**Background**

Electricians who ground raised floors have to bond bare copper wires to the steel pedestals, and sometimes to a fence post or a reinforcing bar. The posts already stand, and the wires of the ground grid run past them in two directions. We need a grounding clamp that makes this bond on site. We expect to sell 8,000 a year.

**Goals**

- Fit round posts of 22.2 to 50.8 mm and square posts of 19.1 to 38.1 mm, going on from the side.
- Hold one or two copper wires, each from solid 6 AWG (4.1 mm) to stranded 4/0 (13.4 mm). Two wires must be able to cross at right angles at the post without being cut.
- Go on without being taken apart, so that nothing drops into the floor.
- Press on the post with at least 3 kN at the installer's normal torque.

**Constraints**

- Installers carry one deep 12.7 mm (1/2 in) socket and tighten to about 13.6 N·m. Everything they tighten must suit that socket and take that torque without a lasting bend.
- The clamp must stay within 150 x 130 x 60 mm, also when opened to its widest, because cables and pipes run close to the pedestals.
- Mass: no more than 600 g, since it is held in one hand while the other tightens.
- It lives in damp floor voids, against concrete and at times in soil. It must not lose its strength or its contact there.
- Threads are UNC, as in the rest of the installer's stock.
- Factory cost: no more than 45 dollars, hardware included.

## Design

**What one wrench gives**

Everything starts from 13.6 N·m. A 5/16-18 thread takes a 12.7 mm hexagon, so it suits the socket. On dry threads it pulls 13.6 / (0.2 x 7.94) = about 8.5 kN. That is the load on every screw, and the post must receive at least 3 kN of it.

The post sizes differ by up to 50.8 - 19.1 = 31.7 mm, so the clamp needs a long travel. It must also pass a 50.8 mm post sideways.

**A vice that is open on one side**

A U-bolt needs its legs 59 mm apart for the largest post, and its saddle has to come off to go round a standing one. That leaves loose parts over an open floor.

A C-frame with a pushing screw stays whole. But frame, post, screw boss, travel and head add up to 11 + 51 + 12 + 32 + 5 = 111 mm. A 41 mm wire stud on the opposite face makes 152, over the limit. Its screw point would also dent thin tube.

I choose a small vice. The body is an L: a straight arm, and a fixed jaw at its corner. A sliding jaw runs in a channel inside the arm, and one draw bolt in that channel pulls it onto the post. The bolt lies beside the post and leaves the mouth free.

**Past a 2 in post, down to a 3/4 in one**

The fixed jaw's hollow has a radius of 28 mm, so a post of 25.4 mm radius sits on its floor. The sliding grip is flatter, at 68 mm.

The draw bolt is a standard 88.9 mm one. Its last thread is staked, which keeps the jaw on. A plain relief, 8.5 mm across and 6 deep, lets the staked tip enter the tongue's heel as the jaw opens. The mouth then reaches about 57 mm. Without the relief it would be 51.4, which leaves 0.6 for all the scatter of bolt and castings.

Closing, the tongue's nose stops against two cheeks, 6.5 mm behind the corner face. The hollow faces are then about 17 mm apart. A 3/4 in square post with rounded corners is gripped an estimated 1.9 mm before that stop. Total travel is 48.2 mm.

**A tongue long enough not to jam**

The post pushes about 34 mm to one side of the bolt, so the tongue cocks and rubs at both ends. It is 37.5 mm long, with bearing flats about 32.5 apart. At a friction of 0.3 the post gets 8.5 / (1 + 2 x 0.3 x 34 / 32.5) = 5.2 kN.

A 38.1 mm square post is the worst case: it is held between the jaw tips, 54 mm from the bolt, and gets about 4.3 kN. A tongue of 20 mm, with its flats 15 apart, would leave 2.7 kN there.

The channel is 11.5 x 16.5 mm and the tongue has 0.4 mm of play a side. On a 2 in post its heel stands 77.5 mm from the corner face, inside the 81 mm arm.

The tongue keeps 17.5 mm of thread, all engaged even when fully open. With 60 percent of the thread cylinder counted, it sees 8,500 / (0.6 x π x 7.94 x 17.5) = 32 MPa in shear.

**Two wires that cross uncut**

One plate over both wires would stack two 4/0 wires 26.8 mm high and press them at a single point. Instead the body has two flat seats at right angles, each with its own stud and cap. A cap has one groove above the stud and one below. For a crossing, one wire takes the upper groove of one cap and the other the lower groove of the other.

The front stud is 9.5 mm deep in the fixed jaw. The side stud has only the arm's 6 mm outer wall, since it must end flush with the channel. Its thread sees about 95 MPa by the same sum.

**A cap that works on one wire**

With a single 4/0 wire the cap leans by up to about 22 degrees. At the seat its hole is 11.5 mm long, up and down. Kept straight, it would allow about 16, so it flares outward by 26 degrees at its top and bottom. A loose cap on an upright post then hangs 1.8 mm low, and its groove still closes to about 3.3 mm, tight on a 4.1 mm wire.

Beside a single thick wire, the instructions have the installer lay a short offcut of the same wire in the cap's other groove, which keeps it level. The flare is for a cap that is tightened without one.

A 4/0 wire slips in when the cap is lifted 15 mm. The front stud would allow about 17.8 with the lock washer unpressed and the nut fully on; its staked last thread takes 1.4 of that and leaves 16.4.

**Bronze, and its limit**

The three castings are poured in nickel-aluminium bronze C95500. It has no zinc to lose in soil, and stainless screws run in it without galling. Sand-cast, it yields at about 300 MPa. I estimate 170 MPa in arm and jaw neck on a round post, 200 in a cap on two wires and 260 in a cap on one 4/0 wire. Phosphor bronze, which yields at about 150, would be over the limit in all of these at full torque. Arm and neck carry more on a 38.1 mm square post, where the moment about the bolt is 4.3 x 54 / (5.2 x 34) = 1.3 times as high. The neck lies 12 mm nearer the post, so there it is 4.3 x 42 / (5.2 x 22) = 1.6 times, or about 270 MPa. That is close to 300, so the jaw is heat-treated before it is milled, and its C95500 then yields at about 415 MPa.

**Sand casting at 8,000 a year**

Milling from bar would waste most of the metal, and the undercut channel would add slow cuts. The cost aim decides for green sand casting, with the body's channel, slot and window formed by one core. Body and jaw part at half height, and the cap is drawn along its stud. The draft is 1.5 degrees, and 0.5 in the cored channel.

Only working faces are cut. On the body these are the seats, the hollow and the stud holes. On the jaw they are the tongue, the neck, the grip and the bore. The cap needs no cutting: its land, grooves and hole are cast. One cap pattern serves both seats, for 16,000 a year. All castings are tumbled, so that no burr nicks a strand.

**Bought parts**

All are stainless: one 3-1/2 in hexagon bolt, two 2 in studs, two nuts, three flat washers and two split lock washers. The lock washers keep a little pressure on the nuts if the strands settle.

**Order of assembly**

The studs go in first with thread locker, the side one against a gauge bar in the channel. The jaw slides in from the arm's open end. The draw bolt follows with its washer, and its tip is staked. Each stud then gets its cap, flat washer, lock washer and nut, and its last thread is staked too.

**Check against the brief**

- Posts: met. The mouth is about 57 mm, and an estimated 52.5 with every tolerance against it. The smallest post is gripped an estimated 1.9 mm before the stop.
- Wires, crossing uncut: met for the crossing, one wire high and one low, and for 4.1 mm, where the groove closes to 3.3. A 4/0 wire is open, as the next point tells.
- Nothing taken apart: not shown yet for a 4/0 wire, and missed where an offcut is used. Both studs have their last thread staked once the nuts are on, since a nut could otherwise be run right off; the front cap still lifts 17.8 - 1.4 = 16.4 mm, and a 4/0 wire needs 15. Cast caps and stud depths vary, so this is to be tried with the wire, and the front stud lengthened if it fails. The offcut beside a single thick wire is no part of the clamp, and can drop into the floor until its cap is tight. A captive spacer must replace it; the model has none yet.
- 3 kN on the post: met on threads at 0.2, by calculation with 4.3 kN at the worst post; rougher threads, at 0.3, would leave 2.9, a miss. The draw bolt needs a finish that holds 0.2, which is then to be tested.
- Socket: met at all three hexagons, if the post is clamped before a thick wire goes into the front cap.
- Torque without a lasting bend: missed in places. In phosphor bronze a cap on one 4/0 wire would take a set from about 13.6 x 150 / 260 = 8 N·m and could fold at full torque. In C95500 the main sections stay below yield by calculation, which is to be tested: a cap on two wires sees 200 of 300 MPa, on one 4/0 wire 260, and on a 38.1 mm square post the arm sees 170 x 1.3 = about 220 of 300 and the heat-treated neck 270 of 415. At 260 the cap is too near yield for an estimate, as the standard promises only 275, so it needs heat treatment too. The neck's root, the side stud's hole rim and the cap's pressed crown still yield locally, and the jaw still takes a slight set on a 38.1 mm square post. Without its offcut, a single thick wire can bend its stud for good, by an estimated 7 degrees at most. The heat-treated jaw and the offcut are both to be tested. Before release the neck needs a deeper section and a wider root radius, the side stud a thicker wall, and the spacer must keep the cap level.
- Size: met, 134 x 114 x 47 mm fully open, and about 49 high with a cap hanging, within 150 x 130 x 60.
- Mass: missed. I aimed at 540 g; it comes to about 650 g in C95500, and would be 740 in phosphor bronze. The metal carries the torque, so I ask the buyer: is a clamp of about 650 g, plus what the deeper neck and the thicker wall add, still acceptable? If not, at least 50 g has to come out of the castings, and their stresses must be worked out again.
- Damp and soil: to be tested; bronze and stainless steel are chosen for it.
- UNC threads: met, all are 5/16-18.
- Cost: not costed; quotes for castings, milling, heat treatment and hardware must first be set against the 45 dollars. Cored castings, one cap pattern and standard hardware serve it.

Some weak spots remain. A 38.1 mm square post is held only between the tips, where the jaw takes a slight set. Without its offcut, a single thick wire loads its nut up to 4.5 mm off centre, which is what bends the stud. A thick wire in the front cap blocks the socket on the draw bolt, so the post is clamped first. Stainless nuts on stainless studs can seize, so they are run down by hand. That doesn't protect them under the wrench, so nuts of another alloy have to be chosen.

The model below has no lighter castings, so the buyer must have answered on the mass before the clamp is released.

design.py (build123d, millimetres) builds the pieces and their assembly, and ends with product, the parts list, where each made piece names the folder of its shop programs. Its other words: bodies: what moves as one, the first standing still; joins: how the copies of a body hold; joints: a tree, each at 0 in the pose drawn; after: joints that move first; holds_by: the pair that keeps a setting, or hand, or load; stops: copies that meet at the end of a range; order: each copy with the way it comes from, and how far; show: about six seconds of the product at work; stands: false if it is held, hung or bolted down; mounted: what a wall, door or bench holds; yearly: how many are made in a year; spec: the ratings, loads, sizes and flows of such a product.

FILE: design.py
"""Bronze grounding clamp: bonds two crossing copper wires to a raised-floor pedestal."""
from math import cos, radians, tan

from build123d import *


# Stainless hardware: 5/16-18 UNC, for a 1/2 in socket
THREAD_D, PITCH, HEX_AF = 7.94, 1.411, 12.7
HEAD_H, NUT_H = 5.2, 6.7
BOLT_L, STAKE_L = 88.9, 1.4  # 3-1/2 in; its last thread is staked after assembly, which keeps the jaw on
STUD_L, FRONT_STUD_DEPTH = 50.8, 9.5  # 2 in; staked like the bolt, which keeps the nuts on
WASHER_D, WASHER_BORE, WASHER_T = 19, 8.7, 1.3
LOCK_D, LOCK_BORE, LOCK_T = 14.8, 8.1, 2

# All castings
DRAFT, CORE_DRAFT, EDGE_R = 1.5, 0.5, 1
STOCK = 2  # milled off the two outer faces, which hold the wire seats
CORE_PRINT = 14
PLAY = 0.4  # a side, between the cored channel and the milled tongue

# Body: the origin is its outer corner at half height; the arm runs along +y, the fixed jaw along -x
ARM_L, ARM_W, ARM_H, ARM_END_R = 81, 21.5, 24, 6
HOLLOW_R, HOLLOW_Y, HOLLOW_BLEND = 28, 26.5, 10  # seats a post of up to 2 in
HOLLOW_CAST_R = 32  # cast flatter, which leaves stock to mill the hollow straight
BACK_R, BACK_X = 23, -43
HORN, HORN_R = (-66, 19.3), 2.5
FRONT_SEAT_X, SIDE_SEAT_Y, SEAT_H = -35, 38.5, 37
LIP_L, LIP_T, LIP_TAPER, LIP_FLARE, LIP_CORNER, LIP_R = 31.5, 5.5, 15, 6.5, 4, 1.5
WINDOW_W, WINDOW_H = 13.5, 18
WALL = 6
CHANNEL_W, CHANNEL_H, CHANNEL_R = 11.5, 16.5, 0.8  # the jaw's guide
SLOT_H, SLOT_Y, SLOT_R = 10, 13, 4  # opens the guide toward the post; its end is rounded against the arm's bending
CHEEK_L, CHEEK_H, CHEEK_GAP = 6.5, 13, 6  # in the window: they carry the bolt's head and stop the jaw
BOLT_HOLE, BOLT_SWING = 11, 0.6  # set toward the post, where the loaded jaw swings the bolt
BOLT_X = -WALL - CHANNEL_W / 2

# Sliding jaw: the origin lies on the draw bolt, level with the front of the finger's root
JAW_Y, JAW_H, JAW_ROOT, ROOT_GAP = 40, 25.4, 14.5, 2  # the gap lets the closing finger pass the hollow's blend
JAW_GRIP_R, JAW_GRIP_END, JAW_TIP_R, JAW_BEVEL = 68, -1.5, 3.2, 0.7
JAW_SHOULDER, JAW_POINT = (-30, 17), (-62.5, 1)
JAW_CAST_R, JAW_STOCK = 90, 1.5  # cast flatter, which leaves stock to mill the grip straight
ROOT_X = -ARM_W - ROOT_GAP - BOLT_X
TONGUE_W, TONGUE_H, TONGUE_EDGE = CHANNEL_W - 2 * PLAY, CHANNEL_H - 2 * PLAY, 0.3
NOSE, HEEL = 16, 21.5  # the tongue before and behind the origin; on a 2 in post its heel is still in the arm
EASE_L, EASE = 5, 0.1  # nose and heel are eased, so that the cocked tongue bears on two flats
NECK_H, NECK_R, NECK_BLEND = SLOT_H - 2 * PLAY, 1, 12
GUSSET_L, GUSSET_H = 13, 11.5  # behind the finger
LEAD_D, LEAD_L = 8.2, 14  # a plain bore leads the bolt to the thread
RELIEF_D, RELIEF_L = 8.5, 6  # a plain bore in the heel takes the bolt's staked tip as the jaw opens
JAW_CLOSE = CHEEK_L + NOSE - JAW_Y  # grips 7/8 to 2 in round and 3/4 to 1-1/2 in square
JAW_OPEN = BOLT_L - WASHER_T - STAKE_L - HEEL + RELIEF_L - JAW_Y  # a 2 in post passes the mouth sideways

# Cable cap: z runs along the stud from the wire seat, x along the wire
CAP_L, CAP_TOP, CAP_SHOULDER, CAP_POINT, CAP_TIP_R, CURL_R = 27, 7.5, 12.5, (24.3, -5.3), 1.4, 21
LAND_W, LAND_BEVEL, GROOVE = 24, 1, (14.4, 3)  # on a single wire the cap stands on the land's far edge or on its far curl
BOSS_L, BOSS_TOP, BOSS_SLOPE, BOSS_R, BOSS_BLEND = 26, 11.5, 55, 3, 2
CROWN_R = 22  # rolls under the washer as the cap tilts
HOLE_L, HOLE_W = 11.5, 9.3  # at the land: short, so that a cap that hangs on its stud keeps its grooves over the seat and closes on a 6 AWG wire
HOLE_FLARE = 26  # lets the cap rock onto a single 4/0 wire without touching the stud
CAP_LIFT = 16.4  # what the staked front stud leaves with its lock washer unpressed; a 4/0 wire needs 15

AXIS_Z = 23.6  # half the height of a cap
NUT_Z = BOSS_TOP + WASHER_T + LOCK_T
BOLT_TURN, FRONT_NUT_TURN, SIDE_NUT_TURN = 25, 15, 45


def seats(z=0):
    """The front and side wire seats, each with its z along the stud and its x along the wire."""
    return Plane((FRONT_SEAT_X, 0, z), (1, 0, 0), (0, -1, 0)), Plane((0, SIDE_SEAT_Y, z), (0, 1, 0), (1, 0, 0))


def corner(sketch, point):
    return sketch.vertices().sort_by_distance((*point, 0))[0]


def drafted(outline, height, edge=EDGE_R, angle=DRAFT):
    """An outline in the parting plane, drawn up and down with draft and rounded edges."""
    with BuildPart() as block:
        extrude(outline, amount=height / 2, dir=(0, 0, 1))
        draft(block.faces().filter_by(Plane.XY, reverse=True), Plane.XY, angle)
        fillet(block.edges().group_by(Axis.Z)[-1], edge)
        mirror(about=Plane.XY)
    return block.part


def body_casting():
    """The outside of the body as cast, with stock on both seats and in the hollow."""
    with BuildPart() as relief:  # the flat top, flared into a lip at each seat
        Box(3 * ARM_L, 3 * ARM_L, ARM_H)
        with BuildSketch(Plane.XY.offset(ARM_H / 2)):
            with Locations((FRONT_SEAT_X, -LIP_T), Location((LIP_T, SIDE_SEAT_Y), 90)):
                RectangleRounded(LIP_L, 4 * LIP_T, LIP_CORNER)
        extrude(amount=(SEAT_H - ARM_H) / 2, taper=LIP_TAPER)
        fillet(relief.edges().group_by(Axis.Z)[-1], LIP_R)
        top = relief.faces().filter_by(Plane.XY).sort_by(Axis.Z)[1]
        fillet([edge for foot in top.inner_wires() for edge in foot.edges()], LIP_FLARE)
    with BuildPart() as casting:
        with BuildSketch() as plan:
            with BuildLine():
                Polyline((BACK_X, -STOCK), (STOCK, -STOCK), (STOCK, ARM_L), (-ARM_W, ARM_L), (-ARM_W, HOLLOW_Y))
                RadiusArc((-ARM_W, HOLLOW_Y), HORN, HOLLOW_CAST_R)
                RadiusArc(HORN, (BACK_X, -STOCK), -BACK_R)
            make_face()
            fillet(corner(plan, HORN), HORN_R)
            fillet(corner(plan, (-ARM_W, HOLLOW_Y)), HOLLOW_BLEND)
            fillet([corner(plan, (-ARM_W, ARM_L)), corner(plan, (0, 0))], 2 * EDGE_R)
            fillet(corner(plan, (0, ARM_L)), ARM_END_R)
        extrude(amount=SEAT_H, dir=(0, 0, 1), taper=DRAFT)
        add(relief, mode=Mode.INTERSECT)
        sides = [face for face in casting.faces() if 0 < face.normal_at().Z < 0.05]
        fillet([edge for face in sides for edge in face.edges() if edge.bounding_box().min.Z > ARM_H / 4], EDGE_R)
        mirror(about=Plane.XY)
    return casting.part


def channel():
    """The core, with its prints: the window in the corner, and the T-channel that guides the jaw."""
    with BuildSketch() as window:
        with Locations((BOLT_X, CHEEK_L)):
            RectangleRounded(WINDOW_W, CHEEK_L + CORE_PRINT, 1.5 * EDGE_R, align=(Align.CENTER, Align.MAX))
    with BuildSketch() as bore:
        with Locations((BOLT_X, 0)):
            RectangleRounded(CHANNEL_W, ARM_L + CORE_PRINT, 2 * EDGE_R, align=(Align.CENTER, Align.MIN))
    with BuildSketch() as slot:
        with Locations((BOLT_X, SLOT_Y)):
            Rectangle(ARM_W + BOLT_X + CORE_PRINT, ARM_L - SLOT_Y + CORE_PRINT / 2, align=(Align.MAX, Align.MIN))
        fillet(slot.vertices(), SLOT_H / 2)
    rooms = drafted(window.sketch, WINDOW_H), drafted(bore.sketch, CHANNEL_H, CHANNEL_R, CORE_DRAFT), drafted(slot.sketch, SLOT_H, SLOT_R)
    with BuildPart() as core:
        add(rooms)
        with BuildSketch(Plane.XZ.offset(STOCK)):  # the two cheeks
            with Locations((BOLT_X - BOLT_SWING, 0)):
                Rectangle(ARM_W, CHEEK_H)
                Rectangle(CHEEK_GAP, CHEEK_H, mode=Mode.SUBTRACT)
                Circle(BOLT_HOLE / 2, mode=Mode.SUBTRACT)
        extrude(amount=-STOCK - CHEEK_L, mode=Mode.SUBTRACT)
    return core.part


def hollow():
    """The room for the post; its edge is the fixed jaw's grip."""
    with BuildSketch() as room:
        with BuildLine():
            RadiusArc((-ARM_W, HOLLOW_Y), HORN, HOLLOW_R)
            Polyline(HORN, (HORN[0], SIDE_SEAT_Y), (-ARM_W, SIDE_SEAT_Y), (-ARM_W, HOLLOW_Y))
        make_face()
        fillet(corner(room, (-ARM_W, HOLLOW_Y)), HOLLOW_BLEND)
    return room.sketch


def make_body():
    front, side = seats()
    casting, core, room = body_casting(), channel(), hollow()
    with BuildPart() as body:
        add(casting)
        add(core, mode=Mode.SUBTRACT)
        extrude(room, amount=SEAT_H, both=True, mode=Mode.SUBTRACT)
        split(bisect_by=front, keep=Keep.BOTTOM)
        split(bisect_by=side, keep=Keep.BOTTOM)
        with Locations(front):  # 5/16-18 UNC, through the fixed jaw
            Hole(THREAD_D / 2, HOLLOW_Y)
        with Locations(side):  # 5/16-18 UNC, through the wall
            Hole(THREAD_D / 2, -BOLT_X)
    return body.part


def jaw_casting():
    """The curved finger, the block from which neck and tongue are milled, and a gusset between them."""
    with BuildSketch() as finger:
        with BuildLine():
            root = (ROOT_X + JAW_STOCK, -JAW_STOCK)
            RadiusArc(JAW_POINT, root, JAW_CAST_R)
            back = Polyline(root, (root[0], JAW_ROOT), JAW_SHOULDER)
            TangentArc(JAW_SHOULDER, JAW_POINT, tangent=back % 1)
        make_face()
        fillet(corner(finger, JAW_POINT), JAW_TIP_R)
        fillet(finger.vertices().group_by(Axis.X)[-1], 1.5 * EDGE_R)
    with BuildSketch() as block:
        flank, neck = TONGUE_W / 2 + JAW_STOCK, ROOT_X + PLAY
        Polygon((-flank, -NOSE), (flank, -NOSE), (flank, HEEL), (neck, HEEL), (neck, -NOSE / 3), align=None)
        fillet(block.vertices(), 1.5 * EDGE_R)
    with BuildSketch() as gusset:
        tail = ROOT_X - GUSSET_L
        Polygon((0, JAW_ROOT / 2), (0, HEEL), (ROOT_X + JAW_STOCK, HEEL), (tail, JAW_ROOT), (tail, JAW_ROOT / 2), align=None)
    return drafted(finger.sketch, JAW_H) + drafted(block.sketch, TONGUE_H + 2 * JAW_STOCK) + drafted(gusset.sketch, GUSSET_H)


def jaw_front():
    """The room before the jaw; its edge is the grip, which blends into the inner flank of the tongue's nose."""
    flank = -TONGUE_W / 2
    with BuildSketch() as room:
        with BuildLine():
            RadiusArc(JAW_POINT, (flank, JAW_GRIP_END), JAW_GRIP_R)
            Polyline((flank, JAW_GRIP_END), (flank, EASE_L - NOSE), (flank + 2 * EASE, -EASE_L - NOSE), (JAW_POINT[0], -NOSE), JAW_POINT)
        make_face()
        fillet(corner(room, (flank, JAW_GRIP_END)), NECK_BLEND)
    return room.sketch


def make_sliding_jaw():
    casting, room = jaw_casting(), jaw_front()
    grip = room.edges().filter_by(GeomType.CIRCLE).sort_by(SortBy.RADIUS)[-1]
    with BuildPart() as jaw:
        add(casting)
        with BuildSketch(Plane.XZ) as waste:  # round the tongue, with a groove for each of the channel's lips
            with Locations((ROOT_X, 0)):
                Rectangle(ARM_W, 2 * JAW_H, align=(Align.MIN, Align.CENTER))
                Rectangle(-ROOT_X, NECK_H, align=(Align.MIN, Align.CENTER), mode=Mode.SUBTRACT)
            Rectangle(TONGUE_W, TONGUE_H, mode=Mode.SUBTRACT)
            fillet([v for v in waste.vertices() if 2 * abs(v.Y) < SLOT_H], NECK_R)
            chamfer([v for v in waste.vertices() if SLOT_H < 2 * abs(v.Y) < CHANNEL_H], TONGUE_EDGE)
        extrude(amount=2 * HEEL, both=True, mode=Mode.SUBTRACT)
        extrude(room, amount=JAW_H, both=True, mode=Mode.SUBTRACT)
        with BuildSketch():  # the heel's ease
            with Locations((TONGUE_W / 2, HEEL)):
                Polygon((0, -EASE_L), (0, 0), (-EASE, 0), align=None)
        extrude(amount=JAW_H, both=True, mode=Mode.SUBTRACT)
        with Locations(grip.arc_center), Locations(Plane.XY.offset(JAW_H / 2), Plane.YX.offset(JAW_H / 2)):  # the grip's two bevels
            Cone(JAW_GRIP_R - JAW_BEVEL, JAW_GRIP_R + JAW_BEVEL, 2 * JAW_BEVEL, align=(Align.CENTER, Align.CENTER, Align.MAX), mode=Mode.SUBTRACT)
        with Locations(Plane.XZ.offset(NOSE)):  # 5/16-18 UNC behind the lead
            CounterBoreHole(THREAD_D / 2, LEAD_D / 2, LEAD_L)
        with Locations(Plane.ZX.offset(HEEL)):  # the relief for the staked tip
            Hole(RELIEF_D / 2, RELIEF_L)
    return jaw.part


def make_cable_cap():
    with BuildPart() as boss:  # a slice of a barrel that lies along the wire
        with BuildSketch(Plane.XZ.shift_origin((0, 0, BOSS_TOP))) as profile:
            Trapezoid(BOSS_L, BOSS_TOP / 2, BOSS_SLOPE, align=(Align.CENTER, Align.MAX))
            fillet(profile.vertices().group_by(Axis.Y)[-1], BOSS_R)
        revolve(axis=Axis((0, 0, BOSS_TOP - CROWN_R), (1, 0, 0)))
        split(bisect_by=Plane.XY.offset(BOSS_TOP / 2))
    with BuildPart() as cap:
        with BuildSketch(Plane.YZ) as section:
            with BuildLine():
                shoulder, land = (CAP_SHOULDER, CAP_TOP), (LAND_W / 2, 0)
                Polyline(shoulder, (0, CAP_TOP), (0, 0), land, GROOVE)
                RadiusArc(GROOVE, CAP_POINT, CURL_R)
                TangentArc(shoulder, CAP_POINT, tangent=(1, 0))
            make_face()
            fillet(corner(section, land), EDGE_R)
            fillet(corner(section, GROOVE), 1.8 * EDGE_R)
            fillet(corner(section, CAP_POINT), CAP_TIP_R)
            mirror(about=Plane.YZ)
        extrude(amount=CAP_L / 2, both=True)
        draft(cap.faces().filter_by(Plane.YZ), Plane.XY, DRAFT)
        ends = cap.faces().sort_by(Axis.X)
        fillet(ends[0].edges() + ends[-1].edges(), EDGE_R / 2)
        add(boss)
        fillet(cap.edges(Select.NEW), BOSS_BLEND)
        with BuildSketch(Plane.XZ):  # the land's ends stand clear of the seat
            with Locations((CAP_L / 2, 0), (-CAP_L / 2, 0)):
                RegularPolygon(LAND_BEVEL, 4)
        extrude(amount=GROOVE[0], both=True, mode=Mode.SUBTRACT)
        for z in (0, BOSS_TOP + 1):
            with BuildSketch(Plane.XY.offset(z)):
                SlotOverall(HOLE_L + 2 * z * tan(radians(HOLE_FLARE)), HOLE_W + 2 * z * tan(radians(DRAFT)), rotation=90)
        loft(mode=Mode.SUBTRACT)
    return cap.part


def hexagon(height, *chamfered):
    """A hexagon for the socket; its corners are turned off at 30 degrees on the faces named by index."""
    with BuildPart() as prism:
        Cylinder(HEX_AF / 2 / cos(radians(30)) + 0.2, height, align=(Align.CENTER, Align.CENTER, Align.MIN))
        for end in chamfered:
            face = prism.faces().sort_by(Axis.Z)[end]
            chamfer(face.edges(), 1.3, angle=30, reference=face)
        with BuildSketch():
            RegularPolygon(HEX_AF / 2, 6, major_radius=False)
        extrude(amount=height, mode=Mode.INTERSECT)
    return prism.part


def make_draw_bolt():
    head = hexagon(HEAD_H, -1)
    with BuildPart() as bolt:
        add(head)
        Cylinder(THREAD_D / 2, BOLT_L, align=(Align.CENTER, Align.CENTER, Align.MAX))
        chamfer(bolt.edges().sort_by(Axis.Z)[0], PITCH / 2)
        with Locations((0, 0, STAKE_L / 2 - BOLT_L)), PolarLocations(THREAD_D / 2, 2):  # the staking punch's dents, without their burrs
            Sphere(0.8, mode=Mode.SUBTRACT)
        with BuildSketch(Plane.XY.offset(HEAD_H)):  # the indented ring of a cold-formed head
            Circle(5.4)
            Circle(3.3, mode=Mode.SUBTRACT)
        extrude(amount=-0.2, mode=Mode.SUBTRACT)
    return bolt.part


def make_stud():
    with BuildPart() as stud:
        Cylinder(THREAD_D / 2, STUD_L, align=(Align.CENTER, Align.CENTER, Align.MIN))
        chamfer(stud.edges().filter_by(GeomType.CIRCLE), PITCH / 2)
        with Locations((0, 0, STUD_L - STAKE_L / 2)), PolarLocations(THREAD_D / 2, 2):  # staked once the nut is on; drawn without burrs
            Sphere(0.8, mode=Mode.SUBTRACT)
    return stud.part


def make_nut():
    blank = hexagon(NUT_H, 0, -1)
    with BuildPart() as nut:
        add(blank)
        Hole(THREAD_D / 2)
    return nut.part


def make_flat_washer():
    with BuildPart() as washer:
        with BuildSketch():
            Circle(WASHER_D / 2)
            Circle(WASHER_BORE / 2, mode=Mode.SUBTRACT)
        extrude(amount=WASHER_T)
        fillet(washer.faces().sort_by(Axis.Z)[-1].outer_wire().edges(), 0.4)
    return washer.part


def make_lock_washer():
    """Twice as high when free; drawn as the nut presses it flat."""
    with BuildPart() as washer:
        with BuildSketch():
            Circle(LOCK_D / 2)
            Circle(LOCK_BORE / 2, mode=Mode.SUBTRACT)
        extrude(amount=LOCK_T)
        fillet(washer.edges().filter_by(GeomType.CIRCLE), 0.4)
        Box(0.8, LOCK_D, 2 * LOCK_T, align=(Align.CENTER, Align.MAX, Align.CENTER), mode=Mode.SUBTRACT)  # the split
    return washer.part


if __name__ == "__main__":
    front, side = (seat.location for seat in seats(AXIS_Z))
    bolt_seat = Location((BOLT_X, 0, AXIS_Z), (90, 0, 0))
    cap, stud, washer, lock, nut = make_cable_cap(), make_stud(), make_flat_washer(), make_lock_washer(), make_nut()
    assembly = Compound(children=[
        Location((0, 0, AXIS_Z)) * make_body(),  # Body-1
        Location((BOLT_X, JAW_Y, AXIS_Z)) * make_sliding_jaw(),  # Sliding jaw-1
        bolt_seat * Location((0, 0, WASHER_T), BOLT_TURN) * make_draw_bolt(),  # Draw bolt-1
        front * Location((0, 0, -FRONT_STUD_DEPTH)) * stud,  # Stud-1
        side * Location((0, 0, -WALL)) * stud,  # Stud-2
        front * Rotation(0, 0, 180) * cap,  # Cable cap-1
        side * cap,  # Cable cap-2
        *[seat * Location((0, 0, BOSS_TOP)) * washer for seat in (front, side)],  # Flat washer
        bolt_seat * washer,  # Flat washer-3
        *[seat * Location((0, 0, NUT_Z - LOCK_T)) * lock for seat in (front, side)],  # Lock washer
        front * Location((0, 0, NUT_Z), FRONT_NUT_TURN) * nut,  # Nut-1
        side * Location((0, 0, NUT_Z), SIDE_NUT_TURN) * nut,  # Nut-2
    ])


def thread(male, start, end):
    return {"male": male, "d": THREAD_D, "pitch": PITCH, "from": [0, 0, start], "to": [0, 0, end]}


# 13.6 N m on dry threads pulls a bolt with 8.5 kN and presses the post with 5.2 kN. That bends the arm and the jaw's neck to 170 MPa
# and a cap to 200 (250 on its pressed crown). The neck's root and the rim of the side stud's hole peak at 400 to 500, and yield locally.
ALLOY = "nickel-aluminium bronze C95500"  # yields at about 300 MPa; the jaw, heat-treated before it is milled, at about 415
BRONZE = {"material": ALLOY, "finish": "#e4c08a bronze"}
STAINLESS = {"material": "stainless steel 304", "finish": "stainless steel"}
TURNS = 360 / PITCH  # degrees to a millimetre of thread
FRONT = {"at": [FRONT_SEAT_X, 0, AXIS_Z], "axis": [0, -1, 0]}
SIDE = {"at": [0, SIDE_SEAT_Y, AXIS_Z], "axis": [1, 0, 0]}
NUT_RUN = STUD_L - STAKE_L - NUT_H - NUT_Z  # to the staked thread, less the stud's depth in the body


def jaw_at(travel):
    """The bolt screws through the tongue while the post or a hand keeps its head on the washer."""
    return {"draw": travel * TURNS, "jaw": travel}


def caps_at(lift):
    return {"front nut": lift * TURNS, "side nut": lift * TURNS, "front cap": lift, "side cap": lift}


product = {
    "name": "Raised-floor pedestal grounding clamp",
    "yearly": 8000,
    "pieces": {
        "Body": {"folder": "body", **BRONZE},
        "Sliding jaw": {"folder": "sliding_jaw", **BRONZE},
        "Cable cap": {"folder": "cable_cap", **BRONZE},
        "Draw bolt": {"bought": "hex tap bolt 5/16-18 x 3-1/2 in, ASTM F593 CW", **STAINLESS, "threads": [thread(True, 0, STAKE_L - BOLT_L)]},
        "Stud": {"bought": "fully threaded stud 5/16-18 x 2 in, ASTM F593 CW", **STAINLESS, "threads": [thread(True, 0, STUD_L - STAKE_L)]},
        "Nut": {"bought": "hex nut 5/16-18, passivated, dry", **STAINLESS, "threads": [thread(False, 0, NUT_H)]},
        "Flat washer": {"bought": "flat washer 5/16 x 3/4 in", **STAINLESS},
        "Lock washer": {"bought": "split lock washer 5/16 in", **STAINLESS},
    },
    "bodies": {
        "frame": ["Body-1", "Stud-1", "Stud-2", "Flat washer-3"],  # this washer is loose on the bolt until the head clamps it
        "jaw": ["Sliding jaw-1"],
        "bolt": ["Draw bolt-1"],
        "front nut": ["Nut-1"],
        "side nut": ["Nut-2"],
        "front cap": ["Cable cap-1", "Flat washer-1", "Lock washer-1"],
        "side cap": ["Cable cap-2", "Flat washer-2", "Lock washer-2"],
    },
    "joins": [["Stud-1", "Body-1", "glue"], ["Stud-2", "Body-1", "glue"]],  # thread locker; the side stud is run in against a gauge bar in the channel

    "joints": [
        # Tightening draws the jaw in through the bolt's head; a hand pushes it open as far as the bolt is backed out.
        # The bolt backs out until its staked tip meets the thread at the relief's floor, and so holds the open jaw by its head
        {"name": "jaw", "type": "slide", "on": "frame", "moves": "jaw", "at": [BOLT_X, JAW_Y, AXIS_Z], "axis": [0, 1, 0],
         "range": [JAW_CLOSE, JAW_OPEN], "after": {"draw": JAW_OPEN * TURNS}, "holds_by": ["Draw bolt-1", "Flat washer-3"]},
        {"name": "draw", "type": "screw", "on": "jaw", "moves": "bolt", "at": [BOLT_X, 0, AXIS_Z], "axis": [0, -1, 0], "pitch": PITCH,
         "range": [JAW_CLOSE * TURNS, JAW_OPEN * TURNS], "after": {"jaw": JAW_CLOSE}},
        {"name": "front nut", "type": "screw", "on": "frame", "moves": "front nut", **FRONT, "pitch": PITCH, "range": [0, (NUT_RUN - FRONT_STUD_DEPTH) * TURNS]},
        {"name": "side nut", "type": "screw", "on": "frame", "moves": "side nut", **SIDE, "pitch": PITCH, "range": [0, (NUT_RUN - WALL) * TURNS]},
        # A cap lifts as far as its nut is backed off, which the staked stud limits, and rocks by up to 22 degrees onto a single wire
        {"name": "front cap", "type": "slide", "on": "frame", "moves": "front cap", **FRONT, "range": [0, CAP_LIFT],
         "after": {"front nut": CAP_LIFT * TURNS}, "holds_by": ["Lock washer-1", "Nut-1"]},
        {"name": "side cap", "type": "slide", "on": "frame", "moves": "side cap", **SIDE, "range": [0, CAP_LIFT],
         "after": {"side nut": CAP_LIFT * TURNS}, "holds_by": ["Lock washer-2", "Nut-2"]},
    ],

    "stops": [
        {"joint": "jaw", "at": JAW_CLOSE, "between": ["Sliding jaw-1", "Body-1"]},
        {"joint": "jaw", "at": JAW_OPEN, "between": ["Draw bolt-1", "Flat washer-3"]},
        {"joint": "front cap", "at": 0, "between": ["Cable cap-1", "Body-1"]},
        {"joint": "side cap", "at": 0, "between": ["Cable cap-2", "Body-1"]},
        {"joint": "front cap", "at": CAP_LIFT, "between": ["Lock washer-1", "Nut-1"]},
        {"joint": "side cap", "at": CAP_LIFT, "between": ["Lock washer-2", "Nut-2"]},
    ],
    "order": [
        {"put": ["Body-1"]},
        {"put": ["Stud-1"], "from": FRONT["axis"], "travel": 15},
        {"put": ["Stud-2"], "from": SIDE["axis"], "travel": 15},
        {"put": ["Sliding jaw-1"], "from": [0, 1, 0], "travel": 60},
        {"put": ["Flat washer-3"], "from": FRONT["axis"], "travel": 10},
        {"put": ["Draw bolt-1"], "from": FRONT["axis"], "travel": 95},
        *[{"put": [f"{piece}-{n}"], "from": seat["axis"], "travel": 50}
          for n, seat in ((1, FRONT), (2, SIDE)) for piece in ("Cable cap", "Flat washer", "Lock washer", "Nut")],
    ],
    "stands": False,
    "mounted": ["Body-1"],  # clamped on the pedestal
    "spec": {
        "grams": 650,
        "loads": [*[{"joint": joint, "newton_metres": 13.6} for joint in ("draw", "front nut", "side nut")],
                  {"on": "Sliding jaw-1", "newtons": 5000, "way": [0, 1, 0], "at": [-46, 46, AXIS_Z]}],  # the post, at that torque
    },
    "show": [
        {"move": jaw_at(JAW_OPEN), "seconds": 1.2},
        {"move": jaw_at(JAW_CLOSE), "seconds": 1.8},
        {"move": caps_at(CAP_LIFT), "seconds": 1.2},
        {"move": caps_at(0), "seconds": 1.2},
        {"move": jaw_at(0), "seconds": 0.8},
    ],
}
